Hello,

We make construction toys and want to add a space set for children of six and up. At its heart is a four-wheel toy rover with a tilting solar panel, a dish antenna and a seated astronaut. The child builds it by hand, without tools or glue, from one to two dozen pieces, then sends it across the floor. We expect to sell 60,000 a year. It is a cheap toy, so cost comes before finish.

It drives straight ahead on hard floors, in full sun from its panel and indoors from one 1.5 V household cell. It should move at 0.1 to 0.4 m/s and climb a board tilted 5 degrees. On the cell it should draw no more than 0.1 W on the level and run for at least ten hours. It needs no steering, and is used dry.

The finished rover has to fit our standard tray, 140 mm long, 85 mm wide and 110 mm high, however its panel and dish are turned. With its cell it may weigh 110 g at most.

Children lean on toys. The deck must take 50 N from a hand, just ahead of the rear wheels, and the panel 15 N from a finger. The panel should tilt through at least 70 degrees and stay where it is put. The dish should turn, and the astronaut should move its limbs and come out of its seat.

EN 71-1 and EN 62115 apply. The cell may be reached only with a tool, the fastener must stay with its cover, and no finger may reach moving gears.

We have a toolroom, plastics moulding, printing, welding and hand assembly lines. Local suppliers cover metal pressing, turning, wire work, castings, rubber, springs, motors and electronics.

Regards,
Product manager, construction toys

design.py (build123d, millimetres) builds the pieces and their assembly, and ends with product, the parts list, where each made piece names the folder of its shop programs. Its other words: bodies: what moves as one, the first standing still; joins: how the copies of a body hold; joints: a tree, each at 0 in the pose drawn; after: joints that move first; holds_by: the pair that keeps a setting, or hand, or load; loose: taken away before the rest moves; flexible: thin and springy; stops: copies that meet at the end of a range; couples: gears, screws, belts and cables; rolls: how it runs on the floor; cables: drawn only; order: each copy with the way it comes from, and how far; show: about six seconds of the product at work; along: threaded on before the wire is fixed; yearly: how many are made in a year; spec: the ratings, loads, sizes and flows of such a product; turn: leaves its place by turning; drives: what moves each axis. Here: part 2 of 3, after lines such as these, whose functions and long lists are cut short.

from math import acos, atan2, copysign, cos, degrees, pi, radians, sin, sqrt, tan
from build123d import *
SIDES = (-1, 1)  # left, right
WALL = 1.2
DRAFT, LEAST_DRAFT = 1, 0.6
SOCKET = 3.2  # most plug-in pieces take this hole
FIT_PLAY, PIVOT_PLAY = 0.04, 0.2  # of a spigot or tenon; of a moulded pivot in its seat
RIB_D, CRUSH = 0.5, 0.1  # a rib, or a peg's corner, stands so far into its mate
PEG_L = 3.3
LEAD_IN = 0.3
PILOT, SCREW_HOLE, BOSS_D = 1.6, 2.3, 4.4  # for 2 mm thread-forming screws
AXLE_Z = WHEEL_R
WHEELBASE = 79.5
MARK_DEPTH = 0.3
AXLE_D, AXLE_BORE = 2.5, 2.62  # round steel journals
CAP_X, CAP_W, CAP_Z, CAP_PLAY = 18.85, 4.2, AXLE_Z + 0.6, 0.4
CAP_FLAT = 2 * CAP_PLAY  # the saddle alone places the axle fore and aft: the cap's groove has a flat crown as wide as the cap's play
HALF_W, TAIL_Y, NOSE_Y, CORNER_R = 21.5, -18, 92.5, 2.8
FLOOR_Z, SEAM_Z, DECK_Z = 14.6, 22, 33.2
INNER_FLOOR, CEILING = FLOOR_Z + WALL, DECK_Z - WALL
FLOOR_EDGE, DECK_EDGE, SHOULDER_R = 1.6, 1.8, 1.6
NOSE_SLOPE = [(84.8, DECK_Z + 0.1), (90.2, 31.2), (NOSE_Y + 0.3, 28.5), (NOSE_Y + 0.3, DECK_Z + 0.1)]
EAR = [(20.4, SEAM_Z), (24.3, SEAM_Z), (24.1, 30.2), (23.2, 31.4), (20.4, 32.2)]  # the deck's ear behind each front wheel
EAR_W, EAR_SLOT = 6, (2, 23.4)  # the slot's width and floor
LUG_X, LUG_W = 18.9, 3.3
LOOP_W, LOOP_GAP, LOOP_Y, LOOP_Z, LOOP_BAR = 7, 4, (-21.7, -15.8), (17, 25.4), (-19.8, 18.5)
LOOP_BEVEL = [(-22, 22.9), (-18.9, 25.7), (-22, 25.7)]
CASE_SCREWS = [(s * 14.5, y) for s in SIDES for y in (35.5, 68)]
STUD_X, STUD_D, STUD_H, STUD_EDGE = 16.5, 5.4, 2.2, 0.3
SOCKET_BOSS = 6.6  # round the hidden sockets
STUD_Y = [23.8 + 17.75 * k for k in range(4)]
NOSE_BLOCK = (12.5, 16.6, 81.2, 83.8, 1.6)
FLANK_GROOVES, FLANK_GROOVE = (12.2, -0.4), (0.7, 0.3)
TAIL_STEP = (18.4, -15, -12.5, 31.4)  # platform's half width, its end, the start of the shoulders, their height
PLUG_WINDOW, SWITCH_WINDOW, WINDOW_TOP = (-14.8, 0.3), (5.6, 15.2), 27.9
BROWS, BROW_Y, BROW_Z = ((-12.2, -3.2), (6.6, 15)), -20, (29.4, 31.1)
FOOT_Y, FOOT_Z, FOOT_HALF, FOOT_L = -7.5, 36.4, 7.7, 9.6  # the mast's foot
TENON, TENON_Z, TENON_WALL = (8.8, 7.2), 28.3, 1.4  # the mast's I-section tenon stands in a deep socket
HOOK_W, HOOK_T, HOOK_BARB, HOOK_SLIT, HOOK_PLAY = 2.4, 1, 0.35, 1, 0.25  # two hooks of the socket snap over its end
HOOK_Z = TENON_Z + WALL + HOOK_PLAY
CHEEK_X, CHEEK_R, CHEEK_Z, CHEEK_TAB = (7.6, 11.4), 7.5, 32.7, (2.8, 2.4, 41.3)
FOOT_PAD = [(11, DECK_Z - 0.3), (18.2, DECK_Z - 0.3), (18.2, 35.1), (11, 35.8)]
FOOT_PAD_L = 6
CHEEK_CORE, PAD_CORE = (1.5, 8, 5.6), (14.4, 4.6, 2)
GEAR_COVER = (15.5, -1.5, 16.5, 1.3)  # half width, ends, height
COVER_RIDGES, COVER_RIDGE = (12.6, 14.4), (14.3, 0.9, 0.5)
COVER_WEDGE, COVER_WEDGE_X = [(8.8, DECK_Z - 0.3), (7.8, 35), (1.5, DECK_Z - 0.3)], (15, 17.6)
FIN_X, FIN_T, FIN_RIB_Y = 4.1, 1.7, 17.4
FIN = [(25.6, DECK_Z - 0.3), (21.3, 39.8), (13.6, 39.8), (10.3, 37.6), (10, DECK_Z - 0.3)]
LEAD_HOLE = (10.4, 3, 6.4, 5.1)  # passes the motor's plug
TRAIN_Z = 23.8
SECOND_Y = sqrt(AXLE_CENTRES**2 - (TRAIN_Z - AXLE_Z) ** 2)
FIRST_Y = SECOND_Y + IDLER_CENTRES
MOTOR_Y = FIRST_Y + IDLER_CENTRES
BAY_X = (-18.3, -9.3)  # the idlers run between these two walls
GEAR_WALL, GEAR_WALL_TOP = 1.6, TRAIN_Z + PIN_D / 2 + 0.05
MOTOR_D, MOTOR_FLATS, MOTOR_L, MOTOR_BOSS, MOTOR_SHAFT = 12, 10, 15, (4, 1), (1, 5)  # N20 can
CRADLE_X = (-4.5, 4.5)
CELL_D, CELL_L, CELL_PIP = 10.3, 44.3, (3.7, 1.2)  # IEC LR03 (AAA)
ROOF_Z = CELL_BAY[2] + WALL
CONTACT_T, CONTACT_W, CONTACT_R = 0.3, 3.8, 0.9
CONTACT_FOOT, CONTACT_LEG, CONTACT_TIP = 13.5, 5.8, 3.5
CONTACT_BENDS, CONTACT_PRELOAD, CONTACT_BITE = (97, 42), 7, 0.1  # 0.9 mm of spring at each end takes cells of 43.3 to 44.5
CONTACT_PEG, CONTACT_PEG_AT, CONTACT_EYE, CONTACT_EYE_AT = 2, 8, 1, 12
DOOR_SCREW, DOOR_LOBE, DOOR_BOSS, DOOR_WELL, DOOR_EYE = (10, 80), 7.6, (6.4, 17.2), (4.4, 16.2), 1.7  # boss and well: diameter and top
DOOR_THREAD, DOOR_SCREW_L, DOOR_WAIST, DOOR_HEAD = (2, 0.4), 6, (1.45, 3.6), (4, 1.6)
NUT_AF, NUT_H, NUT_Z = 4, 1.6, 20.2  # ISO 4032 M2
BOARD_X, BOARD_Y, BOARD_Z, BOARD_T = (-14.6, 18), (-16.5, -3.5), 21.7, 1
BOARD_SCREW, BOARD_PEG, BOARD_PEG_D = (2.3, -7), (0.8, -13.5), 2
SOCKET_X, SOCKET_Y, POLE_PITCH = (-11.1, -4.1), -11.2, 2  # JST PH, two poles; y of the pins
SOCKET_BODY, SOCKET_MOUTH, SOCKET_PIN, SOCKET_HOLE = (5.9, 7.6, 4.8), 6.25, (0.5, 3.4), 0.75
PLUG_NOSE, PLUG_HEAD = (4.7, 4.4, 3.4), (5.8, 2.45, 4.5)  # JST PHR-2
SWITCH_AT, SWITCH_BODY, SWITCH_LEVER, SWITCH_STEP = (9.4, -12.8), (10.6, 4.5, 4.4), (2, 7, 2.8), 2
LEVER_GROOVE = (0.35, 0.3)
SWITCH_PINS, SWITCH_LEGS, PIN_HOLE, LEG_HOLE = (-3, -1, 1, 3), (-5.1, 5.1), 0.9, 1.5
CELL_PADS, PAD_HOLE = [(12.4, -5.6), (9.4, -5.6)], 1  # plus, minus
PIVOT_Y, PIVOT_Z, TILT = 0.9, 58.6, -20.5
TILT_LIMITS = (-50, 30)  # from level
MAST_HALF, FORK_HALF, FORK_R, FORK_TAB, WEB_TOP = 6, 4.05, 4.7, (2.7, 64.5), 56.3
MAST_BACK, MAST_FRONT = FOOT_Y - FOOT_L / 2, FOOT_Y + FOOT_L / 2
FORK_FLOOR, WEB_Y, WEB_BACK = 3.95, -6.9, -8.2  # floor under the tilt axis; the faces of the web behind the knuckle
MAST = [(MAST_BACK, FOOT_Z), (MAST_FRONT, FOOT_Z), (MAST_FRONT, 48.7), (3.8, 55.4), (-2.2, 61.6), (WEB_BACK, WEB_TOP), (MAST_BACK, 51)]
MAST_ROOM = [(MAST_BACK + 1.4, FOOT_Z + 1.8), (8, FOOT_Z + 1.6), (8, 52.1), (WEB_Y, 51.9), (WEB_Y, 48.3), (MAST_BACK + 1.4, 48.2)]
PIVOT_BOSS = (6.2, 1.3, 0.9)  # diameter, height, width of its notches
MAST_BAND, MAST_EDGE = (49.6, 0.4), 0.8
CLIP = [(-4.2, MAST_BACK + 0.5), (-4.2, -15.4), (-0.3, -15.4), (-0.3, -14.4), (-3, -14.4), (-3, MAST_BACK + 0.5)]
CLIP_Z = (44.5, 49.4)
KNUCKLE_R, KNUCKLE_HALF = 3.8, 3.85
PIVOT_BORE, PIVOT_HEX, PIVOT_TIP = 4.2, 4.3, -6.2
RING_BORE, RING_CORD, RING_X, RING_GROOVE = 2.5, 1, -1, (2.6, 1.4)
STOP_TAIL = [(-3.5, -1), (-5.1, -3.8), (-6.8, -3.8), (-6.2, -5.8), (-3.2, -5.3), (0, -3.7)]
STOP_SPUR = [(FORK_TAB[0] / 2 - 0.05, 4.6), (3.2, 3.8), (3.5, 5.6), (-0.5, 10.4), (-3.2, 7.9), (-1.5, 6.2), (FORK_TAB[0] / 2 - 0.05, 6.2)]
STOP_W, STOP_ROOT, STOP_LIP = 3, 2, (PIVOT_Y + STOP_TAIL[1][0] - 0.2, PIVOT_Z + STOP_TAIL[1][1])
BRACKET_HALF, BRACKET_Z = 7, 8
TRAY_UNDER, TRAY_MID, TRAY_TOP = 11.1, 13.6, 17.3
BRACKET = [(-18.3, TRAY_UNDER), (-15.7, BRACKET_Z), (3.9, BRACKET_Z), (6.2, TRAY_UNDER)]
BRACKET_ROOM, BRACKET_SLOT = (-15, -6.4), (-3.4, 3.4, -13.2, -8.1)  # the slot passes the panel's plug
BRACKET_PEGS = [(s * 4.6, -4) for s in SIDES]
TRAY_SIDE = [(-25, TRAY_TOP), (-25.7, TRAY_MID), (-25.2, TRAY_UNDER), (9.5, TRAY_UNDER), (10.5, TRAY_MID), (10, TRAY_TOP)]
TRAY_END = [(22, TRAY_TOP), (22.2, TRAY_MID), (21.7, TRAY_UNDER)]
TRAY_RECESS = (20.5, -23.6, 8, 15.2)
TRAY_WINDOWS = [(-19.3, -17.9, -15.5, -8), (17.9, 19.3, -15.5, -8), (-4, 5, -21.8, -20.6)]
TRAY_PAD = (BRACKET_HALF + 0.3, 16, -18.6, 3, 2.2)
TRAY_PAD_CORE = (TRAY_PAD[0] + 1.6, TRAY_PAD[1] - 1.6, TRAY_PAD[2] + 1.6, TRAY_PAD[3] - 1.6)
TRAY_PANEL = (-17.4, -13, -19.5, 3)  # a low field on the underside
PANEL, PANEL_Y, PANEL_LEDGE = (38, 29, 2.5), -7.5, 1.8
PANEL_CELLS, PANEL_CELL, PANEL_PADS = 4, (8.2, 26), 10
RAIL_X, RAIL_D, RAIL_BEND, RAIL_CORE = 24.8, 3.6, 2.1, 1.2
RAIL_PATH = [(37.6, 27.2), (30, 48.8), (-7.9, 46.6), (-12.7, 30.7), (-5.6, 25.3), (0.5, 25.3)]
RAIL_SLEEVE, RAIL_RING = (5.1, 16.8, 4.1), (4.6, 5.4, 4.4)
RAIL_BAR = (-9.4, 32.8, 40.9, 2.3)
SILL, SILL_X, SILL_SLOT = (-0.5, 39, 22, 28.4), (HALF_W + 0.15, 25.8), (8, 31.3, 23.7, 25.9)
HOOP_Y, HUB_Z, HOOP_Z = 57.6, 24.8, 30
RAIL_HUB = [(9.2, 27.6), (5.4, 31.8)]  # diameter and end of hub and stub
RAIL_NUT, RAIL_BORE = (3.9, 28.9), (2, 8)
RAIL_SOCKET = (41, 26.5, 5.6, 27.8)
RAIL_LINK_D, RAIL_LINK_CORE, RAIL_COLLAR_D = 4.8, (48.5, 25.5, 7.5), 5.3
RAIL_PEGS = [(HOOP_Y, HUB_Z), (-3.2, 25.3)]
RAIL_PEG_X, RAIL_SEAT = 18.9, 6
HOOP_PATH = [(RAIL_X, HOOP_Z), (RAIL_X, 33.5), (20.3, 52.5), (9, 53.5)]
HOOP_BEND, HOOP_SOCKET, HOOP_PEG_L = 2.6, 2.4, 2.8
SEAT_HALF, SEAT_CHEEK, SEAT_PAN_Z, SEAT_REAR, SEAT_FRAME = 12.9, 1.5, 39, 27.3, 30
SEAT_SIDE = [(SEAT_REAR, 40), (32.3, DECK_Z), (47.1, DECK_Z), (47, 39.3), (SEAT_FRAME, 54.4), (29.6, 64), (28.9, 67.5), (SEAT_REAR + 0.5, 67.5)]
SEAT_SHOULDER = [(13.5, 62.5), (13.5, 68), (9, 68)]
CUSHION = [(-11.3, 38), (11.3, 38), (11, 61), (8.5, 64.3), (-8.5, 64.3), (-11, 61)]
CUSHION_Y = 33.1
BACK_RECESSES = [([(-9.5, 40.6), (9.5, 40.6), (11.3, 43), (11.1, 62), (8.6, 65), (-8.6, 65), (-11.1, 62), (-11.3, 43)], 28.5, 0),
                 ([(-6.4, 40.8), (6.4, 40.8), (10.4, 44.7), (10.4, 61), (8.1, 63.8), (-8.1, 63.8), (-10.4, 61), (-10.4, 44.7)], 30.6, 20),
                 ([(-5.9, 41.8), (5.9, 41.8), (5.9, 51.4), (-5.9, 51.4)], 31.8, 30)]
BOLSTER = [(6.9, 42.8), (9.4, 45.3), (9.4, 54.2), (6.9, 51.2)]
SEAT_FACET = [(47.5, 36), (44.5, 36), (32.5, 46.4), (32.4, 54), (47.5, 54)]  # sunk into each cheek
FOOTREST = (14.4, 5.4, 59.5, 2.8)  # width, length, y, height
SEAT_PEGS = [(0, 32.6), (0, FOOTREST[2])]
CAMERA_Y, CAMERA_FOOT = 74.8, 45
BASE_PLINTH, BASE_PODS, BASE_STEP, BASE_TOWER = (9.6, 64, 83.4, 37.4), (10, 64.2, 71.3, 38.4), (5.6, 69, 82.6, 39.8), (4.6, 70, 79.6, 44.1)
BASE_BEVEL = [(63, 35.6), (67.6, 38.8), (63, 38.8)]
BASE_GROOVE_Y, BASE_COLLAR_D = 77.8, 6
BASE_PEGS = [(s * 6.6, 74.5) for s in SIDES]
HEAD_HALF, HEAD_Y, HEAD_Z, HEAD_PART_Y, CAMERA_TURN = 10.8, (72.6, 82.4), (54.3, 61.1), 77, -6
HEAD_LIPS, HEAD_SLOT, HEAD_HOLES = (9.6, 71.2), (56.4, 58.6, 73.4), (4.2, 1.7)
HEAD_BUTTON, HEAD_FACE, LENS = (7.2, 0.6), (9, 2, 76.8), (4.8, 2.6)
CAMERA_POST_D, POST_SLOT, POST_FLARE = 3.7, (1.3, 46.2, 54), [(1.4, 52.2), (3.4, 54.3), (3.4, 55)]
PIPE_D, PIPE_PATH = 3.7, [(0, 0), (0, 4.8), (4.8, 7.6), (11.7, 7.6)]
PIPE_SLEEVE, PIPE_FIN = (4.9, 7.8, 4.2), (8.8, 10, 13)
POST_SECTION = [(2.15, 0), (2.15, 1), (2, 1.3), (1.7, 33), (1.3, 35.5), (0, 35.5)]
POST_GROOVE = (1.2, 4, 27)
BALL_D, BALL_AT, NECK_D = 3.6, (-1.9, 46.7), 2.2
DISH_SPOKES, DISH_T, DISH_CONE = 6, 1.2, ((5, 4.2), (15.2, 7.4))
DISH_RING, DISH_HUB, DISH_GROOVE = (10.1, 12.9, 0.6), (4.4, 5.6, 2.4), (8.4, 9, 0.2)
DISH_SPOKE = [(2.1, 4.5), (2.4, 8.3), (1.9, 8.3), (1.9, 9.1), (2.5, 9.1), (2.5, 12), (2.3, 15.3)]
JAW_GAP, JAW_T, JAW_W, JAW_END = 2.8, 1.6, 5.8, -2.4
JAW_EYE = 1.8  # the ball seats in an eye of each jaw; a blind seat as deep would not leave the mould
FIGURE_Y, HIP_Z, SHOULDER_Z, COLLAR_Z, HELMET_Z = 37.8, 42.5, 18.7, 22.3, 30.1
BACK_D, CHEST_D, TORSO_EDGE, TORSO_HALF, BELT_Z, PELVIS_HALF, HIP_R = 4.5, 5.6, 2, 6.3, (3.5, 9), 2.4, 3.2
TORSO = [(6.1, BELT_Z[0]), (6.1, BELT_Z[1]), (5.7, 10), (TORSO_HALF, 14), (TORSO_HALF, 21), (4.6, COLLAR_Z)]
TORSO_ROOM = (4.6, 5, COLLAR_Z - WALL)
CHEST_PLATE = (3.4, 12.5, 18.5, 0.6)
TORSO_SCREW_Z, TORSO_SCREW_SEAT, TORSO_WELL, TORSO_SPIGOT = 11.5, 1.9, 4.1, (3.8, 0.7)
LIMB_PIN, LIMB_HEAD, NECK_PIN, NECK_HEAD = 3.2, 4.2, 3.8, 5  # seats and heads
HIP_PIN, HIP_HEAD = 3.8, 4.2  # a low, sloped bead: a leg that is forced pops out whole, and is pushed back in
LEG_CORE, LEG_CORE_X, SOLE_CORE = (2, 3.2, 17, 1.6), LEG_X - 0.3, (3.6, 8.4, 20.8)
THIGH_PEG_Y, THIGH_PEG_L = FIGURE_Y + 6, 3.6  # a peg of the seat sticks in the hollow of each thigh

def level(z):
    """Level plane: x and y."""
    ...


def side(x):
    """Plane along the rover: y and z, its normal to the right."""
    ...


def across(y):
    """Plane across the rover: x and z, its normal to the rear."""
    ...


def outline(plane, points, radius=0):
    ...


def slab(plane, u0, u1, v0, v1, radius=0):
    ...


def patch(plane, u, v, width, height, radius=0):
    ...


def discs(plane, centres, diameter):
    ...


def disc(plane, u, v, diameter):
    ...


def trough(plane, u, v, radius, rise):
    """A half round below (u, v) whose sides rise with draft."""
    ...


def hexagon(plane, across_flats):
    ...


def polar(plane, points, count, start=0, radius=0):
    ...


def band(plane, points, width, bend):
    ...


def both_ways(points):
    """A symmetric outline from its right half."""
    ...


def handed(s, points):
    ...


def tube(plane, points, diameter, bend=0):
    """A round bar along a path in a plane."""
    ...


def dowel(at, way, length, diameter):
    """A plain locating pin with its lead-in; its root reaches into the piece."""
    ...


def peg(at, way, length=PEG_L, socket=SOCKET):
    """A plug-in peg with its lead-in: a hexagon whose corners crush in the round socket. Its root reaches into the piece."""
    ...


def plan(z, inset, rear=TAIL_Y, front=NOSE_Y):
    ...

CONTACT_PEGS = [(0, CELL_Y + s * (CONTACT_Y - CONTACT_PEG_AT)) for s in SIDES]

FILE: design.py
# ---- Deck
def lid(inset):
    """The deck from outside, or with an inset the room under it."""
    half, end, start, shoulder = TAIL_STEP
    with BuildPart() as body:
        extrude(plan(SEAM_Z, inset, rear=start), DECK_Z - inset - SEAM_Z, taper=DRAFT)
        chamfer(body.edges().group_by(Axis.Z)[-1], DECK_EDGE - inset / 2)
        extrude(outline(side(0), [(y - inset / 2, z - inset) for y, z in NOSE_SLOPE]), HALF_W, both=True, mode=Mode.SUBTRACT)
        with BuildPart() as tail:  # lower, with rounded shoulders
            extrude(plan(SEAM_Z, inset, front=0), shoulder - inset - SEAM_Z, taper=DRAFT)
            fillet(tail.edges().group_by(Axis.Z)[-1], SHOULDER_R - inset)
        extrude(slab(level(DECK_Z - inset), inset - half, half - inset, end + inset, 0, 0.6), shoulder - DECK_Z - 0.3, taper=-3 * DRAFT)
    return body.part


def hook_loop(x):
    with BuildPart() as loop:
        extrude(slab(level(LOOP_Z[0]), x - LOOP_W / 2, x + LOOP_W / 2, *LOOP_Y, 0.5), LOOP_Z[1] - LOOP_Z[0], taper=DRAFT)
        extrude(outline(side(x), LOOP_BEVEL), LOOP_W, both=True, mode=Mode.SUBTRACT)
        extrude(slab(level(LOOP_BAR[1]), x - LOOP_GAP / 2, x + LOOP_GAP / 2, LOOP_Y[0] - 1, TAIL_Y + 0.6), SEAM_Z, taper=-DRAFT, mode=Mode.SUBTRACT)
        extrude(slab(level(LOOP_BAR[1]), x - LOOP_GAP / 2, x + LOOP_GAP / 2, LOOP_BAR[0], 0), -2, mode=Mode.SUBTRACT)
        extrude(slab(level(SEAM_Z), x - LOOP_W, x + LOOP_W, TAIL_Y - 0.15, 0), -6, taper=-DRAFT, mode=Mode.SUBTRACT)
    return loop.part


def window(x0, x1):
    return outline(across(TAIL_Y + 2), [(x0, SEAM_Z), (x1, SEAM_Z), (x1 - 0.2, WINDOW_TOP), (x0 + 0.2, WINDOW_TOP)])


def mast_socket(z):
    """The socket's room from the foot's top down to z."""
    with BuildPart() as room:
        extrude(patch(level(FOOT_Z), 0, FOOT_Y, *(size + FIT_PLAY for size in TENON)), z - FOOT_Z, taper=LEAST_DRAFT)
    return room.part


def make_deck():
    bed, roof = DECK_Z - 0.3, CEILING + 0.5  # features start inside the deck's plate
    studs = [(s * STUD_X, y) for s in SIDES for y in STUD_Y]
    cover_half, cover_rear, cover_front, cover_h = GEAR_COVER
    with BuildPart() as deck:
        add(lid(0))
        for s in SIDES:
            add(hook_loop(s * LUG_X))
        add(lid(WALL), mode=Mode.SUBTRACT)
        # tail: windows for the plugs and the switch, each under a brow
        for x0, x1 in (PLUG_WINDOW, SWITCH_WINDOW):
            extrude(window(x0, x1), 2.1, mode=Mode.SUBTRACT)
        for x0, x1 in BROWS:
            extrude(slab(level(BROW_Z[0]), x0, x1, BROW_Y, TAIL_Y + 0.9, 0.4), BROW_Z[1] - BROW_Z[0], taper=3 * DRAFT)
        # raised cover over the gears, and the foot of the mast
        extrude(slab(level(bed), -cover_half, cover_half, cover_rear, cover_front, 1.5), cover_h + 0.3, taper=25)
        for y in COVER_RIDGES:
            extrude(patch(level(DECK_Z + cover_h - 0.1), 0, y, 2 * COVER_RIDGE[0], COVER_RIDGE[1]), COVER_RIDGE[2], taper=15)
        extrude(patch(level(bed), 0, FOOT_Y, 2 * FOOT_HALF + 1, FOOT_L + 0.3, 1.5), FOOT_Z - bed, taper=DRAFT)
        for s in SIDES:
            middle = s * sum(CHEEK_X) / 2
            with BuildPart():  # half-round cheek with its tab
                extrude(disc(side(middle), FOOT_Y, CHEEK_Z, 2 * CHEEK_R), 3, both=True)
                extrude(patch(level(bed), middle, FOOT_Y, CHEEK_X[1] - CHEEK_X[0], 3 * CHEEK_R), 2 * CHEEK_R, taper=DRAFT, mode=Mode.INTERSECT)
            extrude(patch(level(CHEEK_TAB[2]), middle + s * 0.3, FOOT_Y, CHEEK_TAB[1], CHEEK_TAB[0] - 0.4), -1.7, taper=-8)
            extrude(outline(across(FOOT_Y), handed(s, FOOT_PAD)), FOOT_PAD_L / 2, both=True)
            extrude(outline(side(s * COVER_WEDGE_X[0]), COVER_WEDGE), s * (COVER_WEDGE_X[1] - COVER_WEDGE_X[0]))
            with BuildPart():  # cradle fin
                extrude(outline(side(s * FIN_X), FIN), FIN_T, both=True)
                extrude(slab(level(bed), s * FIN_X - FIN_T / 2, s * FIN_X + FIN_T / 2, 0, 2 * FIN[0][0]), 8, taper=DRAFT, mode=Mode.INTERSECT)
            extrude(patch(level(bed), s * FIN_X, FIN_RIB_Y, FIN_T + 1.2, 1.4), FIN[1][1] - bed - 0.6, taper=DRAFT)
            extrude(slab(level(DECK_Z + NOSE_BLOCK[4]), s * NOSE_BLOCK[0], s * NOSE_BLOCK[1], *NOSE_BLOCK[2:4], 0.6), -NOSE_BLOCK[4] - 0.3, taper=-3 * DRAFT)
            # cores under cheek and pad
            extrude(patch(level(CEILING), middle, FOOT_Y, *CHEEK_CORE[:2]), CHEEK_CORE[2], taper=DRAFT, mode=Mode.SUBTRACT)
            extrude(patch(level(CEILING), s * PAD_CORE[0], FOOT_Y, PAD_CORE[1], FOOT_PAD_L - 2 * WALL), PAD_CORE[2], mode=Mode.SUBTRACT)
            # flank: slotted ear, grooves, and the seats and tongue for the rail
            with BuildPart():
                extrude(outline(across(WHEELBASE), handed(s, EAR)), EAR_W, both=True)
                extrude(patch(level(SEAM_Z), s * HALF_W, WHEELBASE, HALF_W, EAR_W), DECK_Z - SEAM_Z, taper=DRAFT, mode=Mode.INTERSECT)
                extrude(patch(level(EAR_SLOT[1]), s * (HALF_W + 2), WHEELBASE, 3.8, EAR_SLOT[0] - 0.3), DECK_Z - SEAM_Z, taper=-DRAFT, mode=Mode.SUBTRACT)
            for y in FLANK_GROOVES:
                width, depth = FLANK_GROOVE
                groove = [(s * (HALF_W + 0.3), y - width), (s * (HALF_W - depth - 0.1), y), (s * (HALF_W + 0.3), y + width)]
                extrude(outline(level(SILL[3]), groove), DECK_Z - SILL[3], taper=-DRAFT, mode=Mode.SUBTRACT)
            extrude(slab(side(s * (HALF_W - 0.5)), SILL_SLOT[0] + 1, SILL_SLOT[1] - 1, SILL_SLOT[2] + 0.3, SILL_SLOT[3] - 0.3), s * 3.3)
            # cap of the rear bearing, on its buttress
            extrude(slab(level(CAP_Z), s * (CAP_X + 0.15), s * (HALF_W - 0.15), -CAP_W / 2, CAP_W / 2), SEAM_Z - CAP_Z, taper=-DRAFT)
            with BuildSketch(side(s * CAP_X)):
                with Locations((0, AXLE_Z)):
                    SlotCenterToCenter(CAP_FLAT, AXLE_BORE)
            extrude(amount=s * 3, mode=Mode.SUBTRACT)
            extrude(slab(level(SEAM_Z), s * RAIL_PEG_X, s * (HALF_W - 1), -1, CAP_W / 2 + 0.2), DECK_Z - DECK_EDGE - SEAM_Z, taper=-DRAFT)
            extrude(slab(level(DECK_Z - DECK_EDGE), s * (RAIL_PEG_X - 0.16), s * (HALF_W - 1.7), -1, CAP_W / 2 + 0.36), 1)
            for y, z in RAIL_PEGS:
                extrude(slab(level(SEAM_Z), s * RAIL_PEG_X, s * (HALF_W - 1), y - RAIL_SEAT / 2, y + RAIL_SEAT / 2), DECK_Z - DECK_EDGE - SEAM_Z, taper=-DRAFT)
                extrude(slab(level(DECK_Z - DECK_EDGE), s * (RAIL_PEG_X - 0.16), s * (HALF_W - 1.7), y - RAIL_SEAT / 2 - 0.16, y + RAIL_SEAT / 2 + 0.16), 1)
                extrude(disc(side(s * HALF_W), y, z, SOCKET), -s * 3.5, mode=Mode.SUBTRACT)
        extrude(slab(level(CEILING), WALL + 0.6 - cover_half, cover_half - WALL - 0.6, cover_rear + 1.8, cover_front - 1.8, 1), cover_h, mode=Mode.SUBTRACT)
        # studs and sockets
        extrude(discs(level(bed), studs, STUD_D), STUD_H + 0.3 - STUD_EDGE, taper=DRAFT)
        extrude(discs(level(DECK_Z + STUD_H - STUD_EDGE), studs, STUD_D - 0.1), STUD_EDGE, taper=40)
        extrude(discs(level(roof), SEAT_PEGS + BASE_PEGS, SOCKET_BOSS), DECK_Z - PEG_L - roof)
        extrude(discs(level(DECK_Z - PEG_L), studs + SEAT_PEGS + BASE_PEGS, SOCKET), STUD_H + PEG_L, mode=Mode.SUBTRACT)
        # the mast's socket hangs from the top of the foot, and has a hook in each side
        half, root = (TENON[0] + FIT_PLAY) / 2, FOOT_Z - WALL
        extrude(patch(level(CEILING), 0, FOOT_Y, 2 * FOOT_HALF - WALL, TENON[1] - 0.2), root - CEILING, taper=DRAFT, mode=Mode.SUBTRACT)
        extrude(patch(level(HOOK_Z), 0, FOOT_Y, 2 * (half + HOOK_T) - 0.2, FOOT_L), root - HOOK_Z + 0.1, taper=-LEAST_DRAFT)
        add(mast_socket(HOOK_Z), mode=Mode.SUBTRACT)
        for s in SIDES:
            extrude(patch(level(HOOK_Z), 0, FOOT_Y + s * (HOOK_W + HOOK_SLIT) / 2, 2 * (half + HOOK_T + 0.3), HOOK_SLIT + 0.1), root - HOOK_Z, taper=LEAST_DRAFT, mode=Mode.SUBTRACT)
            tip = half - 0.1 - HOOK_BARB
            barb = [(half, HOOK_Z), (tip, HOOK_Z), (tip, HOOK_Z + LEAD_IN), (half, HOOK_Z + 1.5)]
            extrude(outline(across(FOOT_Y), handed(s, barb)), HOOK_W / 2 - 0.1, both=True)
        extrude(patch(level(CEILING), *LEAD_HOLE, 0.6), 4, mode=Mode.SUBTRACT)
        # screw bosses, and the ribs that hold down pins, motor, nut and contacts
        extrude(discs(level(SEAM_Z), CASE_SCREWS, BOSS_D - 0.2), roof - SEAM_Z, taper=-DRAFT)
        extrude(discs(level(SEAM_Z), CASE_SCREWS, PILOT), 6, mode=Mode.SUBTRACT)
        extrude(slab(level(GEAR_WALL_TOP), 1 - HALF_W, BAY_X[0] - 0.5, SECOND_Y - 2, FIRST_Y + 2), DECK_Z - DECK_EDGE - GEAR_WALL_TOP, taper=-DRAFT)
        extrude(slab(level(DECK_Z - DECK_EDGE), 1.7 - HALF_W, BAY_X[0] - 0.38, SECOND_Y - 2.12, FIRST_Y + 2.12), 1)
        extrude(slab(level(GEAR_WALL_TOP), BAY_X[1] + 0.3, BAY_X[1] + 1.3, SECOND_Y - 2, FIRST_Y + 2), roof + 0.3 - GEAR_WALL_TOP, taper=-DRAFT)
        extrude(slab(level(CEILING), BAY_X[1] + 0.17, BAY_X[1] + 1.43, SECOND_Y - 2.13, cover_front - 1), cover_h + 0.3)
        for x in CRADLE_X:
            extrude(patch(level(TRAIN_Z + MOTOR_FLATS / 2), x, MOTOR_Y - 0.5, 1, 6), roof - TRAIN_Z - MOTOR_FLATS / 2, taper=-DRAFT)
        extrude(disc(level(NUT_Z + NUT_H + 0.1), *DOOR_SCREW, BOSS_D), roof - NUT_Z - NUT_H - 0.1, taper=-DRAFT)  # keeps the door's nut in
        extrude(disc(level(NUT_Z + NUT_H + 0.1), *DOOR_SCREW, SCREW_HOLE - 0.1), 3, mode=Mode.SUBTRACT)
        extrude(discs(level(ROOF_Z + CONTACT_T), CONTACT_PEGS, BOSS_D - 0.2), roof - ROOF_Z - CONTACT_T, taper=-DRAFT)
        extrude(discs(level(ROOF_Z + CONTACT_T), CONTACT_PEGS, CONTACT_PEG + 0.4), 2.8, mode=Mode.SUBTRACT)
    return deck.part


# ---- Cell, contacts, board and its parts
def make_cell():
    shoulder = CELL_L - CELL_PIP[1]
    with BuildPart() as cell:
        extrude(disc(Plane.XY, 0, 0, CELL_D), shoulder)
        chamfer(cell.edges().filter_by(GeomType.CIRCLE), 0.45)
        extrude(disc(level(shoulder), 0, 0, CELL_PIP[0]), CELL_PIP[1])
    return cell.part


def make_contact():
    """A leaf that hangs into the cell bay. Its foot lies on z = 0 and ends at x = 0, where the first bend starts."""
    mid = CONTACT_R + CONTACT_T / 2
    with BuildPart() as contact:
        with BuildSketch(Plane.XZ):
            with BuildLine():
                foot = Line((-CONTACT_FOOT, CONTACT_T / 2), (0, CONTACT_T / 2))
                heel = JernArc(foot @ 1, foot % 1, mid, -CONTACT_BENDS[0])
                leg = Line(heel @ 1, heel @ 1 + (heel % 1) * CONTACT_LEG)
                knee = JernArc(leg @ 1, leg % 1, mid, CONTACT_BENDS[1])
                Line(knee @ 1, knee @ 1 + (knee % 1) * CONTACT_TIP)
            trace(line_width=CONTACT_T)
        extrude(amount=CONTACT_W / 2, both=True)
        for x, d in ((CONTACT_PEG_AT, CONTACT_PEG), (CONTACT_EYE_AT, CONTACT_EYE)):
            extrude(disc(Plane.XY, -x, 0, d), CONTACT_T, mode=Mode.SUBTRACT)
    return contact.part


SOCKET_PINS = [[(x + s * POLE_PITCH / 2, SOCKET_Y) for s in SIDES] for x in SOCKET_X]


def make_board():
    with BuildPart() as board:
        extrude(slab(Plane.XY, *BOARD_X, *BOARD_Y), BOARD_T)
        holes = [([BOARD_SCREW], SCREW_HOLE), ([BOARD_PEG], BOARD_PEG_D), (CELL_PADS, PAD_HOLE), (SOCKET_PINS[0] + SOCKET_PINS[1], SOCKET_HOLE),
                 ([(SWITCH_AT[0] + x, SWITCH_AT[1]) for x in SWITCH_PINS], PIN_HOLE), ([(SWITCH_AT[0] + x, SWITCH_AT[1]) for x in SWITCH_LEGS], LEG_HOLE)]
        for centres, diameter in holes:
            extrude(discs(Plane.XY, centres, diameter), BOARD_T, mode=Mode.SUBTRACT)
    return board.part


def make_socket():
    width, length, height = SOCKET_BODY
    with BuildPart() as socket:
        extrude(slab(Plane.XY, -width / 2, width / 2, -SOCKET_MOUTH, length - SOCKET_MOUTH), height)
        extrude(patch(across(-SOCKET_MOUTH), 0, height / 2, PLUG_NOSE[0], PLUG_NOSE[2]), -PLUG_NOSE[1], mode=Mode.SUBTRACT)
        for s in SIDES:
            extrude(patch(Plane.XY, s * POLE_PITCH / 2, 0, SOCKET_PIN[0], SOCKET_PIN[0]), -SOCKET_PIN[1])
    return socket.part


def make_plug():
    with BuildPart() as plug:
        extrude(patch(across(0), 0, 0, PLUG_NOSE[0] + 0.02, PLUG_NOSE[2] + 0.02), -PLUG_NOSE[1])
        extrude(patch(across(0), 0, 0, PLUG_HEAD[0], PLUG_HEAD[2]), PLUG_HEAD[1])
        for s in SIDES:  # crimp chambers
            extrude(patch(across(-PLUG_HEAD[1]), s * POLE_PITCH / 2, 0, 1.4, 2), 1 - PLUG_HEAD[1], mode=Mode.SUBTRACT)
            extrude(patch(across(-PLUG_HEAD[1]), s * POLE_PITCH / 2, -PLUG_HEAD[2] / 2, 0.9, PLUG_HEAD[2]), 1 - PLUG_HEAD[1], mode=Mode.SUBTRACT)
    return plug.part


def make_switch_body():
    length, depth, height = SWITCH_BODY
    with BuildPart() as body:
        extrude(patch(Plane.XY, 0, 0, length, depth), height)
        extrude(patch(across(-depth / 2), 0, height / 2, SWITCH_LEVER[0] + 2 * SWITCH_STEP, SWITCH_LEVER[2] + 0.1), -1.5, mode=Mode.SUBTRACT)
        for x in SWITCH_PINS:
            extrude(patch(Plane.XY, x, 0, 0.6, 0.4), -2.6)
        for x in SWITCH_LEGS:
            extrude(patch(Plane.XY, x, 0, 0.3, 1.1), -2.6)
    return body.part


def make_switch_lever():
    with BuildPart() as lever:
        extrude(patch(across(1.45 - SWITCH_BODY[1] / 2), 0, SWITCH_BODY[2] / 2, SWITCH_LEVER[0], SWITCH_LEVER[2]), SWITCH_LEVER[1] + 1.45)
        for s in SIDES:  # ribbed end
            extrude(patch(level(0), s * SWITCH_LEVER[0] / 5, -SWITCH_BODY[1] / 2 - SWITCH_LEVER[1], LEVER_GROOVE[0], 2 * LEVER_GROOVE[1]), SWITCH_BODY[2], mode=Mode.SUBTRACT)
    return lever.part


def make_screw(length):
    with BuildPart() as screw:
        revolve(outline(Plane.XZ, [(0, -length), (0.2, -length), (1, 1.6 - length), (1, 0), (1.9, 0), (1.9, 0.9), (1.3, 1.66), (0, 1.66)]), Axis.Z)
        for w, h in ((2, 0.5), (0.5, 2)):
            extrude(patch(level(1.66), 0, 0, w, h), -0.8, mode=Mode.SUBTRACT)
    return screw.part


def make_door_screw():
    r, (waist, waist_l), (head, height) = DOOR_THREAD[0] / 2, DOOR_WAIST, DOOR_HEAD
    with BuildPart() as screw:
        revolve(outline(Plane.XZ, [(0, -DOOR_SCREW_L), (r - 0.25, -DOOR_SCREW_L), (r, 0.25 - DOOR_SCREW_L), (r, -waist_l), (waist / 2, -waist_l), (waist / 2, 0),
                                   (head / 2, 0), (head / 2, 0.7), (1.2, height), (0, height)]), Axis.Z)
        for w, h in ((2, 0.5), (0.5, 2)):
            extrude(patch(level(height), 0, 0, w, h), -0.8, mode=Mode.SUBTRACT)
    return screw.part


def make_nut():
    with BuildPart() as nut:
        extrude(hexagon(Plane.XY, NUT_AF), NUT_H)
        extrude(disc(Plane.XY, 0, 0, DOOR_THREAD[0]), NUT_H, mode=Mode.SUBTRACT)
    return nut.part


# ---- Mast, knuckle, tray and panel
def fork_gap(length=16):
    """The room between the mast's cheeks, ahead of the web and over it."""
    half, top = FORK_HALF - 0.1, PIVOT_Z + 2 * FORK_R
    floor = PIVOT_Z - FORK_FLOOR + (PIVOT_Y - WEB_Y) * tan(radians(LEAST_DRAFT))
    with BuildPart() as gap:
        extrude(slab(across(WEB_Y), -half, half, floor, top), -length, taper=-LEAST_DRAFT)
        extrude(slab(across(WEB_Y), -half, half, WEB_TOP, top), 2)
    return gap.part


def tail_lane(length=16):
    """The way through the fork's floor in which the knuckle's tail swings."""
    with BuildPart() as lane:
        extrude(slab(across(WEB_Y), KNUCKLE_HALF - STOP_W - 0.3, FORK_HALF - 0.1, MAST_ROOM[3][1] - 1.5, STOP_LIP[1]), -length, taper=-LEAST_DRAFT)
    return lane.part


def web_recess(length=6):
    """The hollow between the cheeks behind the web, above the band."""
    with BuildPart() as recess:
        extrude(slab(across(WEB_BACK), 0.1 - FORK_HALF, FORK_HALF - 0.1, MAST_BAND[0] + 0.25, WEB_TOP + 1), length, taper=-DRAFT)
    return recess.part

def make_mast():
    boss_d, boss_h, notch = PIVOT_BOSS
    with BuildPart() as mast:
        extrude(outline(side(0), MAST), MAST_HALF, both=True, taper=DRAFT)
        for end in (0, -1):
            fillet([e for e in mast.edges().group_by(Axis.X)[end] if e.center().Y < MAST_FRONT - 2 and e.center().Z > FOOT_Z + 1], MAST_EDGE)
        extrude(disc(side(0), PIVOT_Y, PIVOT_Z, 2 * FORK_R), MAST_HALF, both=True, taper=DRAFT)
        with BuildPart():  # band round the lower back
            extrude(slab(side(0), MAST_BACK - MAST_BAND[1], MAST_BACK + 2, FOOT_Z + 0.3, MAST_BAND[0]), MAST_HALF - 0.4, both=True, taper=DRAFT)
            fillet(edges().filter_by(Axis.Z).group_by(Axis.Y)[1], MAST_EDGE)
        for s in SIDES:
            extrude(slab(side(s * MAST_HALF), PIVOT_Y - FORK_TAB[0] / 2, PIVOT_Y + FORK_TAB[0] / 2, PIVOT_Z, FORK_TAB[1], 0.4), -s * (MAST_HALF - FORK_HALF + 0.2))
        # hollow boss on the left cheek; on the right, the pivot pin's head takes its place
        extrude(disc(side(-MAST_HALF), PIVOT_Y, PIVOT_Z, boss_d), -boss_h, taper=8)
        extrude(patch(side(-MAST_HALF - boss_h), PIVOT_Y, PIVOT_Z, notch, boss_d + 1), 0.4, mode=Mode.SUBTRACT)
        add(web_recess(), mode=Mode.SUBTRACT)
        add(fork_gap(), mode=Mode.SUBTRACT)
        extrude(slab(across(STOP_LIP[0]), 0, FORK_HALF + 0.3, PIVOT_Z - FORK_FLOOR - 0.5, WEB_TOP), STOP_LIP[0] - WEB_Y + 0.3)  # lip over the tail
        add(tail_lane(), mode=Mode.SUBTRACT)
        with BuildPart(mode=Mode.SUBTRACT):  # hollow, open to the front
            extrude(outline(side(0), MAST_ROOM), MAST_HALF, both=True)
            extrude(slab(across(MAST_BACK), 1.6 - MAST_HALF, MAST_HALF - 1.6, 0, PIVOT_Z), -24, taper=-LEAST_DRAFT, mode=Mode.INTERSECT)
        extrude(disc(side(0), PIVOT_Y, PIVOT_Z, SOCKET), 2 * MAST_HALF, both=True, mode=Mode.SUBTRACT)
        extrude(hexagon(side(0).shift_origin((0, PIVOT_Y, PIVOT_Z)), PIVOT_HEX), 2 * MAST_HALF, mode=Mode.SUBTRACT)
        extrude(outline(level(CLIP_Z[0]), CLIP), CLIP_Z[1] - CLIP_Z[0])  # clip for the leads
        with BuildPart():  # tenon: two flanges, a web, and an end plate for the hooks
            wide, deep = (both_ways([(size / 2, FOOT_Z + 0.2), (size / 2 - 0.08, TENON_Z + 0.5), (size / 2 - 0.5, TENON_Z)]) for size in TENON)
            extrude(outline(side(0), [(FOOT_Y + y, z) for y, z in deep]), MAST_HALF, both=True, taper=LEAST_DRAFT)
            extrude(outline(across(FOOT_Y), wide), FOOT_L, both=True, mode=Mode.INTERSECT)
            for s in SIDES:
                half = TENON[1] / 2 - TENON_WALL
                extrude(slab(side(s * TENON_WALL / 2), FOOT_Y - half, FOOT_Y + half, TENON_Z + WALL + 0.04, FOOT_Z - 0.5), s * MAST_HALF, taper=-LEAST_DRAFT, mode=Mode.SUBTRACT)
    return mast.part


def make_knuckle():
    with BuildPart() as knuckle:
        extrude(outline(side(0), BRACKET), BRACKET_HALF, both=True)
        extrude(slab(level(TRAY_UNDER), -BRACKET_HALF, BRACKET_HALF, -30, 30), -4, taper=5, mode=Mode.INTERSECT)
        extrude(trough(side(0), 0, 0, KNUCKLE_R, BRACKET_Z + 0.5), KNUCKLE_HALF, both=True)
        lane = KNUCKLE_HALF - STOP_W
        extrude(Rot(-TILT_LIMITS[0], 0, 0) * outline(side(lane), STOP_TAIL), STOP_W)
        extrude(Rot(-TILT_LIMITS[1], 0, 0) * outline(side(lane), STOP_SPUR), MAST_HALF - lane, taper=DRAFT)
        extrude(Rot(-TILT_LIMITS[1], 0, 0) * disc(side(lane), *STOP_SPUR[-1], STOP_ROOT), STOP_W)  # between the cheeks the spur's notch is solid
        extrude(disc(side(0), 0, 0, PIVOT_BORE), KNUCKLE_HALF, both=True, mode=Mode.SUBTRACT)
        extrude(disc(side(KNUCKLE_HALF), 0, 0, PIVOT_BORE + 2 * LEAD_IN), -1, taper=25, mode=Mode.SUBTRACT)
        # cores, and the way out for the leads
        extrude(patch(level(TRAY_UNDER), 0, 0.4, 2 * KNUCKLE_HALF - 2.8, 4.4), PIVOT_BORE / 2 + WALL - TRAY_UNDER, taper=DRAFT, mode=Mode.SUBTRACT)
        extrude(slab(level(TRAY_UNDER), WALL + 0.3 - BRACKET_HALF, BRACKET_HALF - WALL - 0.3, *BRACKET_ROOM), BRACKET_Z + WALL - TRAY_UNDER, mode=Mode.SUBTRACT)
        extrude(slab(level(BRACKET_Z), *BRACKET_SLOT, 0.6), WALL, mode=Mode.SUBTRACT)
        for x, y in BRACKET_PEGS:
            add(peg((x, y, TRAY_UNDER), (0, 0, 1), 2.8))
    return knuckle.part


def make_pivot_pin():
    (head_d, head_h, _), (groove_d, groove_w) = PIVOT_BOSS, RING_GROOVE
    r, step = (PIVOT_BORE - PIVOT_PLAY) / 2, 0.2 - FORK_HALF
    near, far = RING_X - groove_w / 2, RING_X + groove_w / 2
    with BuildPart() as pin:
        section = [(step, 0), (step, r - LEAD_IN), (step + LEAD_IN, r), (near, r), (near, groove_d / 2), (far, groove_d / 2), (far, r),
                   (MAST_HALF, r), (MAST_HALF, head_d / 2), (MAST_HALF + head_h, head_d / 2 - 0.2), (MAST_HALF + head_h, 0)]
        revolve(outline(Plane.XY, section), Axis.X)
        add(peg((step, 0, 0), (-1, 0, 0), step - PIVOT_TIP))
        key = hexagon(side(FORK_HALF + LEAD_IN), PIVOT_HEX - FIT_PLAY)
        extrude(key, MAST_HALF - FORK_HALF - LEAD_IN)
        extrude(key, -LEAD_IN, taper=25)
    return pin.part


def make_friction_ring():
    with BuildPart() as ring:
        Torus((RING_BORE + RING_CORD) / 2, RING_CORD / 2)
    return ring.part


def make_tray():
    length, width, thickness = PANEL
    seat, floor = TRAY_TOP - thickness, TRAY_UNDER + WALL
    recess_x, recess_rear, recess_front, recess_top = TRAY_RECESS
    with BuildPart() as tray:
        extrude(outline(side(0), TRAY_SIDE), 2 * TRAY_END[0][0], both=True)
        extrude(outline(across(0), both_ways(TRAY_END)), 30, both=True, mode=Mode.INTERSECT)
        extrude(slab(level(TRAY_UNDER + 0.1), *TRAY_PAD[:4]), -TRAY_PAD[4], taper=12)
        for s in SIDES:
            extrude(slab(level(recess_top), s * (recess_x + 0.1), s * 2 * recess_x, recess_rear, recess_front), -5, taper=-DRAFT, mode=Mode.SUBTRACT)
        extrude(patch(level(seat), 0, PANEL_Y, length + 0.3, width + 0.3, 1), thickness, mode=Mode.SUBTRACT)
        extrude(patch(level(floor), 0, PANEL_Y, length - 2 * PANEL_LEDGE, width - 2 * PANEL_LEDGE, 1), seat - floor, mode=Mode.SUBTRACT)
        extrude(slab(level(floor), *TRAY_PAD_CORE), -TRAY_PAD[4] + 0.1, mode=Mode.SUBTRACT)
        extrude(slab(level(TRAY_UNDER), *TRAY_PANEL), -MARK_DEPTH)
        for window in TRAY_WINDOWS:
            extrude(slab(level(TRAY_UNDER), *window), WALL, mode=Mode.SUBTRACT)
        extrude(discs(level(floor), BRACKET_PEGS, SOCKET_BOSS), 1.8)
        extrude(discs(level(TRAY_UNDER), BRACKET_PEGS, SOCKET), WALL + 1.8, mode=Mode.SUBTRACT)
        extrude(slab(level(TRAY_UNDER), *BRACKET_SLOT, 0.6), WALL, mode=Mode.SUBTRACT)
    return tray.part


def make_solar_panel():
    length, width, thickness = PANEL
    with BuildPart() as panel:
        extrude(patch(Plane.XY, 0, 0, length, width, 1.2), thickness)
        with BuildSketch(level(thickness)):
            with GridLocations(PANEL_CELL[0] + 0.8, 0, PANEL_CELLS, 1):
                Rectangle(*PANEL_CELL)
        extrude(amount=-0.15, mode=Mode.SUBTRACT)
    return panel.part


# ---- Rails and hoop
def rail_cores(width, past=0.3):
    """Grooves that core the rail's bars from the inboard side."""
    between = lambda a, b, t: tuple(u + t * (v - u) for u, v in zip(a, b))
    groove = [between(*RAIL_PATH[:2], 0.15), *RAIL_PATH[1:4], between(*RAIL_PATH[3:5], 0.7)]
    with BuildPart() as cores:
        extrude(band(side(RAIL_X + past), groove, width, RAIL_BEND), 2.6, dir=(-1, 0, 0))
        extrude(patch(side(RAIL_X + past), *RAIL_LINK_CORE, width), -2.9)
    return cores.part


def make_right_rail():
    (hub_d, hub_end), (stub_d, stub_end) = RAIL_HUB
    socket_y, socket_z, socket_d, socket_end = RAIL_SOCKET
    (y1, z1), (y2, z2) = RAIL_PATH[1:3]
    on_top = lambda y: (y, z1 + (z2 - z1) * (y - y1) / (y2 - y1))
    middle, inner = side(RAIL_X), SILL_X[0]
    with BuildPart() as rail:
        add(tube(middle, RAIL_PATH, RAIL_D, RAIL_BEND))
        for *ends, diameter in (RAIL_SLEEVE, RAIL_RING):
            add(tube(middle, [on_top(y) for y in ends], diameter))
        add(tube(middle, [(y, RAIL_BAR[2]) for y in RAIL_BAR[:2]], RAIL_BAR[3]))
        add(tube(middle, [(HOOP_Y, HUB_Z), (socket_y, socket_z - 0.4)], RAIL_LINK_D))
        extrude(slab(middle, *SILL, 1), inner - RAIL_X, taper=DRAFT)
        extrude(slab(middle, *SILL, 1), SILL_X[1] - RAIL_X, taper=30)
        # front hub with its nut and stub, accessory socket, and rear foot
        for (y, z), diameter, end in (((HOOP_Y, HUB_Z), hub_d, hub_end), ((socket_y, socket_z), socket_d, socket_end), (RAIL_PEGS[1], 5, RAIL_X + 2.1)):
            extrude(disc(middle, y, z, diameter), end - RAIL_X, taper=3 * DRAFT)
            extrude(disc(middle, y, z, diameter), inner - RAIL_X, taper=DRAFT)
        with BuildSketch(side(hub_end)):
            with Locations((HOOP_Y, HUB_Z)):
                RegularPolygon(RAIL_NUT[0], 6, rotation=30)
        extrude(amount=RAIL_NUT[1] - hub_end)
        extrude(disc(side(RAIL_NUT[1]), HOOP_Y, HUB_Z, stub_d), stub_end - RAIL_NUT[1], taper=2 * DRAFT)
        extrude(disc(level(HOOP_Z), RAIL_X, HOOP_Y, RAIL_COLLAR_D), -3)
        for y, z in RAIL_PEGS:
            add(peg((inner, y, z), (-1, 0, 0), inner - RAIL_PEG_X))
        extrude(disc(side(stub_end), HOOP_Y, HUB_Z, RAIL_BORE[0]), -RAIL_BORE[1], taper=DRAFT, mode=Mode.SUBTRACT)
        extrude(disc(side(socket_end), socket_y, socket_z, SOCKET), -4.6, mode=Mode.SUBTRACT)
        extrude(patch(side(socket_end), socket_y, socket_z, socket_d + 1, 0.9), -0.5, mode=Mode.SUBTRACT)
        extrude(disc(level(HOOP_Z), RAIL_X, HOOP_Y, HOOP_SOCKET), -HOOP_PEG_L - 0.2, mode=Mode.SUBTRACT)
        extrude(slab(middle, *SILL_SLOT), 4, both=True, taper=-DRAFT, mode=Mode.SUBTRACT)
        add(rail_cores(RAIL_CORE), mode=Mode.SUBTRACT)
    return rail.part


def make_left_rail():
    with BuildPart() as rail:
        add(mirror(make_right_rail(), Plane.YZ, mode=Mode.PRIVATE))
    return rail.part


def make_hoop():
    with BuildPart() as hoop:
        add(tube(Plane.XZ, both_ways(HOOP_PATH), RAIL_D, HOOP_BEND))
        for s in SIDES:
            add(peg((s * RAIL_X, 0, HOOP_Z), (0, 0, -1), HOOP_PEG_L, HOOP_SOCKET))
    return hoop.part


# ---- Seat
def back_recess(start=SEAT_REAR - 1):
    """The faceted hollow in the seat's back."""
    with BuildPart() as recess:
        for points, floor, bevel in BACK_RECESSES:
            extrude(outline(across(start), points), start - floor, taper=bevel)
            start = floor
        for s in SIDES:
            extrude(outline(across(BACK_RECESSES[1][1]), handed(s, BOLSTER)), -1)
    return recess.part


def make_seat():
    inner = SEAT_HALF - SEAT_CHEEK
    rest_w, rest_l, rest_y, rest_h = FOOTREST
    with BuildPart() as seat:
        extrude(outline(side(0), SEAT_SIDE), SEAT_HALF, both=True)
        extrude(slab(level(DECK_Z), -SEAT_HALF, SEAT_HALF, 0, NOSE_Y), 40, taper=LEAST_DRAFT, mode=Mode.INTERSECT)
        extrude(slab(level(SEAT_PAN_Z), 0.3 - inner, inner - 0.3, SEAT_FRAME - 0.1, NOSE_Y), 40, taper=-LEAST_DRAFT, mode=Mode.SUBTRACT)
        with BuildPart():  # the cushion stands forward of the frame
            extrude(outline(across(SEAT_FRAME - 1), CUSHION), SEAT_FRAME - 1 - CUSHION_Y)
            extrude(slab(level(SEAT_PAN_Z - 1), -SEAT_HALF, SEAT_HALF, 0, CUSHION_Y), 40, taper=LEAST_DRAFT, mode=Mode.INTERSECT)
        for s in SIDES:
            extrude(outline(across(0), handed(s, SEAT_SHOULDER)), -NOSE_Y, mode=Mode.SUBTRACT)
            with BuildPart(mode=Mode.SUBTRACT):
                extrude(outline(side(s * SEAT_HALF), SEAT_FACET), -s * SEAT_CHEEK)
                extrude(slab(level(DECK_Z), MARK_DEPTH - SEAT_HALF, SEAT_HALF - MARK_DEPTH, 0, NOSE_Y), 40, taper=LEAST_DRAFT, mode=Mode.SUBTRACT)
            extrude(slab(level(SEAT_PAN_Z - 1.4), s * 0.8, s * (inner - 0.1), 0, NOSE_Y), -6, taper=-DRAFT, mode=Mode.SUBTRACT)  # hollow beside the spine
        add(back_recess(), mode=Mode.SUBTRACT)
        # pedestal and footrest
        extrude(disc(level(DECK_Z), *SEAT_PEGS[0], 4.2), SEAT_PAN_Z - DECK_Z - 0.5, taper=-DRAFT)
        extrude(slab(level(DECK_Z), -2.5, 2.5, SEAT_SIDE[2][0] + 0.1, rest_y), 2, taper=DRAFT)
        extrude(slab(level(DECK_Z), -0.6, 0.6, SEAT_SIDE[2][0] - 1, rest_y), 1.9)
        extrude(patch(level(DECK_Z + rest_h), 0, rest_y, rest_w, rest_l, rest_l / 2 - 0.2), -rest_h, taper=-25)
        for x, y in SEAT_PEGS:
            add(peg((x, y, DECK_Z), (0, 0, -1)))
        for s in SIDES:
            add(peg((s * LEG_CORE_X, THIGH_PEG_Y, SEAT_PAN_Z), (0, 0, 1), THIGH_PEG_L, LEG_CORE[0] + 0.1))
    return seat.part


# ---- Camera
def make_camera_base():
    with BuildPart() as base:
        half, rear, front, top = BASE_PLINTH
        extrude(slab(level(DECK_Z), -half, half, rear + 1.5, front, 1), top - DECK_Z, taper=2 * DRAFT)
        chamfer(base.edges().group_by(Axis.Z)[-1], 0.6)
        for s in SIDES:
            half, rear, front, top = BASE_PODS
            extrude(slab(level(DECK_Z), s * (half - 3), s * half, rear, front, 0.5), top - DECK_Z, taper=2 * DRAFT)
            extrude(patch(level(DECK_Z), s * half, BASE_GROOVE_Y, 1.8, 1), top - DECK_Z, taper=-3 * DRAFT, mode=Mode.SUBTRACT)
        extrude(outline(side(0), BASE_BEVEL), 2 * half, both=True, mode=Mode.SUBTRACT)
        for half, rear, front, top in (BASE_STEP, BASE_TOWER):
            extrude(slab(level(DECK_Z + 1), -half, half, rear, front, 1), top - DECK_Z - 1, taper=DRAFT)
            chamfer(base.edges().group_by(Axis.Z)[-1], 0.4)
        extrude(disc(level(top), 0, CAMERA_Y, BASE_COLLAR_D), CAMERA_FOOT - top, taper=20)
        # hollow from below
        extrude(slab(level(DECK_Z), 1.3 - half, half - 1.3, rear + 1.3, front - 1.3), CAMERA_FOOT - PEG_L - 0.1 - DECK_Z, taper=DRAFT, mode=Mode.SUBTRACT)
        for y0, y1 in ((BASE_PLINTH[1] + 3, rear), (front - 0.2, BASE_PLINTH[2] - 1.3)):
            extrude(slab(level(DECK_Z), -6.5, 6.5, y0, y1), 2.8, mode=Mode.SUBTRACT)
        extrude(disc(level(CAMERA_FOOT), 0, CAMERA_Y, SOCKET), -PEG_L - 0.2, mode=Mode.SUBTRACT)
        for x, y in BASE_PEGS:
            add(peg((x, y, DECK_Z), (0, 0, -1)))
    return base.part


def make_camera():
    middle = sum(HEAD_Z) / 2
    slot_low, slot_high, slot_floor = HEAD_SLOT
    with BuildPart() as camera:
        face = slab(across(HEAD_PART_Y), -HEAD_HALF, HEAD_HALF, *HEAD_Z, 1.6)
        extrude(face, HEAD_PART_Y - HEAD_Y[0], taper=4)
        extrude(face, HEAD_PART_Y - HEAD_Y[1], taper=5)
        fillet(camera.edges().group_by(Axis.Y)[-1], 0.7)
        extrude(slab(across(HEAD_Y[0]), -HEAD_LIPS[0], HEAD_LIPS[0], HEAD_Z[0] + 0.35, HEAD_Z[1] - 0.35, 0.8), HEAD_Y[0] - HEAD_LIPS[1], taper=12)
        extrude(slab(across(slot_floor), -HEAD_LIPS[0] - 0.1, HEAD_LIPS[0] + 0.1, slot_low, slot_high), 3, mode=Mode.SUBTRACT)
        extrude(discs(across(slot_floor), [(s * HEAD_HOLES[0], (slot_low + slot_high) / 2) for s in SIDES], HEAD_HOLES[1]), -2.2, mode=Mode.SUBTRACT)
        extrude(disc(level(HEAD_Z[1] - 0.6), 0, HEAD_PART_Y, HEAD_BUTTON[0]), HEAD_BUTTON[1] + 0.6, taper=20)
        extrude(patch(across(HEAD_FACE[2]), 0, middle, 2 * HEAD_FACE[0] - 0.4, 2 * HEAD_FACE[1] - 0.4, 0.8), -7, taper=-DRAFT, mode=Mode.SUBTRACT)
        extrude(discs(across(HEAD_FACE[2]), [(s * LENS[0], middle) for s in SIDES], LENS[1] - 1), -LENS[1], taper=DRAFT)
        # post with its coring slot
        extrude(disc(level(CAMERA_FOOT), 0, CAMERA_Y, CAMERA_POST_D), HEAD_Z[0] + 0.3 - CAMERA_FOOT)
        extrude(outline(across(CAMERA_Y), both_ways(POST_FLARE)), 1.1, both=True, taper=3 * DRAFT)
        extrude(slab(across(CAMERA_Y + 0.4), -POST_SLOT[0] / 2, POST_SLOT[0] / 2, *POST_SLOT[1:], 0.5), 2.6, mode=Mode.SUBTRACT)
        add(peg((0, CAMERA_Y, CAMERA_FOOT), (0, 0, -1)))
    return camera.part


def make_pipe():
    height = PIPE_PATH[-1][1]
    with BuildPart() as pipe:
        add(tube(Plane.XZ, PIPE_PATH, PIPE_D, RAIL_BEND))
        add(tube(Plane.XZ, [(x, height) for x in PIPE_SLEEVE[:2]], PIPE_SLEEVE[2]))
        extrude(slab(Plane.XZ, *PIPE_FIN[:2], height, PIPE_FIN[2], 0.4), 1.2, both=True, taper=3 * DRAFT)
        (x0, z0), (x1, z1) = PIPE_PATH[1:3]
        extrude(outline(across(-0.6), [(x0 + 0.9, z0 - 0.2), (x1 - 0.4, z1 - 1), (x1 - 0.9, z1 + 0.1), (x0 + 0.4, z0 + 0.8)]), 1.6, mode=Mode.SUBTRACT)
        add(peg((0, 0, 0), (0, 0, -1)))
    return pipe.part


# ---- Antenna
def make_antenna_post():
    top, (offset, height) = POST_SECTION[-1][1], BALL_AT
    with BuildPart() as post:
        revolve(outline(Plane.XZ, [(0, 0), *POST_SECTION]), Axis.Z)
        add(tube(Plane.YZ, [(0, top - 1), (0, top + 1.5), (offset, top + 5.5), (offset, height)], NECK_D, 3))
        with Locations((0, offset, height)):
            Sphere(BALL_D / 2, rotation=(0, 0, 45))
        for s in SIDES:
            extrude(slab(side(s * 0.6), -POST_GROOVE[0] / 2, POST_GROOVE[0] / 2, *POST_GROOVE[1:], 0.5), s * 2, mode=Mode.SUBTRACT)
        add(peg((0, 0, 0), (0, 0, -1)))
    return post.part


def dish_back(r):
    """Height of the dish's conical back at a radius; z points where the dish looks, from the middle of the ball."""
    (r0, z0), (r1, z1) = DISH_CONE
    return z0 + (z1 - z0) * (r - r0) / (r1 - r0)


def make_dish():
    ring_in, ring_out, ring_rise = DISH_RING
    hub_in, hub_out, hub_rim = DISH_HUB
    cone = lambda r0, r1, rise: [(r0, dish_back(r0) - rise), (r1, dish_back(r1) - rise), (r1, dish_back(r1) + DISH_T), (r0, dish_back(r0) + DISH_T)]
    floor = dish_back(hub_out)
    with BuildPart() as dish:
        revolve(outline(Plane.XZ, cone(hub_in + 0.6, DISH_CONE[1][0] + 1, 0)), Axis.Z)
        extrude(polar(level(0), both_ways(DISH_SPOKE), DISH_SPOKES), 12, mode=Mode.INTERSECT)
        revolve(outline(Plane.XZ, [(r, z + (0.1 if k > 1 else 0)) for k, (r, z) in enumerate(cone(ring_in, ring_out, ring_rise))]), Axis.Z)
        r0, r1, depth = DISH_GROOVE  # a line across each spoke, between its notches
        revolve(slab(Plane.XZ, r0, r1, 0, dish_back(r1) + depth), Axis.Z, mode=Mode.SUBTRACT)
        face = floor + DISH_T + 0.1
        cup = [(0, floor), (hub_in, floor), (hub_in + 0.1, hub_rim), (hub_out - 0.5, hub_rim), (hub_out - 0.05, hub_rim + 0.8), (hub_out, floor), (hub_out, face), (0, face)]
        revolve(outline(Plane.XZ, cup), Axis.Z)
        for s in SIDES:  # jaws that pinch the ball
            with BuildPart():
                extrude(trough(side(0), 0, JAW_END + JAW_W / 2 - 0.3, JAW_W / 2 - 0.3, floor), s * JAW_W)
                extrude(patch(level(floor + 0.3), s * (JAW_GAP + JAW_T - 0.15) / 2, 0, JAW_T, 2 * JAW_W), JAW_END - floor - 1, taper=DRAFT, mode=Mode.INTERSECT)
        Sphere(BALL_D / 2 - CRUSH, rotation=(0, 90, 0), mode=Mode.SUBTRACT)
        extrude(disc(side(0), 0, 0, JAW_EYE), JAW_W, both=True, mode=Mode.SUBTRACT)
        extrude(disc(level(floor + DISH_T), 0, 0, 2.6), 3, taper=8)  # feed horn
    return dish.part


# ---- Astronaut
def torso_room(s):
    """The hollow of a torso half, with the seats of neck, arms and legs."""
    half, low, high = TORSO_ROOM
    with BuildPart() as room:
        extrude(slab(across(0), -half - 0.3, half + 0.3, TORSO[3][1], high, 0.4), -s * 2.8, taper=DRAFT)
        extrude(slab(across(0), 0.2 - half, half - 0.2, low, SHOULDER_Z + 1, 0.5), -s * ((CHEST_D if s > 0 else BACK_D) - 1.4), taper=4)
        extrude(disc(side(0), 0, SHOULDER_Z, LIMB_PIN), TORSO_HALF + 1, both=True)
        extrude(disc(level(SHOULDER_Z), 0, 0, NECK_PIN), COLLAR_Z - SHOULDER_Z + 1)
        extrude(disc(side(0), 0, 0, HIP_PIN), PELVIS_HALF + 1, both=True)
        extrude(disc(side(0), 0, 0, HIP_HEAD + PIVOT_PLAY), PELVIS_HALF - 1.1, both=True)
    return room.part


def torso_half(s):
    """The chest (s = 1) or the back (s = -1)."""
    depth = CHEST_D if s > 0 else BACK_D
    with BuildPart() as half:
        extrude(outline(across(0), both_ways(TORSO)), -s * depth, taper=2 * DRAFT)
        fillet(half.edges().group_by(Axis.Y)[-1 if s > 0 else 0], TORSO_EDGE)
        with BuildPart():  # pelvis
            extrude(outline(side(0), [(-HIP_R, 0), (HIP_R, 0), (HIP_R - 0.2, BELT_Z[0] + 1), (0.2 - HIP_R, BELT_Z[0] + 1)]), PELVIS_HALF, both=True)
            extrude(disc(side(0), 0, 0, 2 * HIP_R), PELVIS_HALF, both=True)
            extrude(slab(across(0), -PELVIS_HALF, PELVIS_HALF, -2 * HIP_R, 2 * HIP_R), -s * depth, taper=DRAFT, mode=Mode.INTERSECT)
        if s > 0:
            extrude(slab(across(depth - 0.2), -CHEST_PLATE[0], CHEST_PLATE[0], *CHEST_PLATE[1:3], 1), -CHEST_PLATE[3] - 0.2, taper=20)
        add(torso_room(s), mode=Mode.SUBTRACT)
        # a friction rib in the bottom of each seat
        rib_y = lambda pin: s * (pin / 2 - PIVOT_PLAY / 2 - CRUSH + RIB_D / 2)
        for t in SIDES:
            extrude(disc(side(t * (TORSO_ROOM[0] + 0.3)), rib_y(LIMB_PIN), SHOULDER_Z, RIB_D), t * WALL)
            extrude(disc(side(t * (PELVIS_HALF - 1.1)), rib_y(HIP_PIN), 0, RIB_D), t * 1)
        extrude(disc(level(TORSO_ROOM[2]), 0, rib_y(NECK_PIN), RIB_D), 1)
        z, (spigot_d, spigot_l) = TORSO_SCREW_Z, TORSO_SPIGOT
        extrude(disc(across(0), 0, z, BOSS_D if s > 0 else TORSO_WELL + 2), -s * (depth - 1), taper=-DRAFT)
        if s > 0:
            add(dowel((0, 0, z), (0, -1, 0), spigot_l, spigot_d - 2 * FIT_PLAY))
            extrude(disc(across(-spigot_l), 0, z, PILOT), 1 - depth - spigot_l, mode=Mode.SUBTRACT)
        else:
            for diameter, start, length in ((spigot_d, 0, spigot_l + 0.1), (SCREW_HOLE, 0, depth), (TORSO_WELL, -TORSO_SCREW_SEAT, depth)):
                extrude(disc(across(start), 0, z, diameter), length, mode=Mode.SUBTRACT)
    return half.part


def make_chest():
    return torso_half(1)


def make_back():
    return torso_half(-1)


def headed_pin(start, neck_end, neck_start, pin, head, collar, collar_end, slope=0):
    """Section of a limb's pivot along x: head, neck and collar. With a slope the head is a bead that cams out."""
    r = (pin - PIVOT_PLAY) / 2
    return [(start, 0), (start, head / 2 - slope), *([(start + slope, head / 2)] if slope else []), (neck_end - slope, head / 2), (neck_end, r),
            (neck_start, r), (neck_start, collar / 2), (collar_end, collar / 2), (collar_end, 0)]
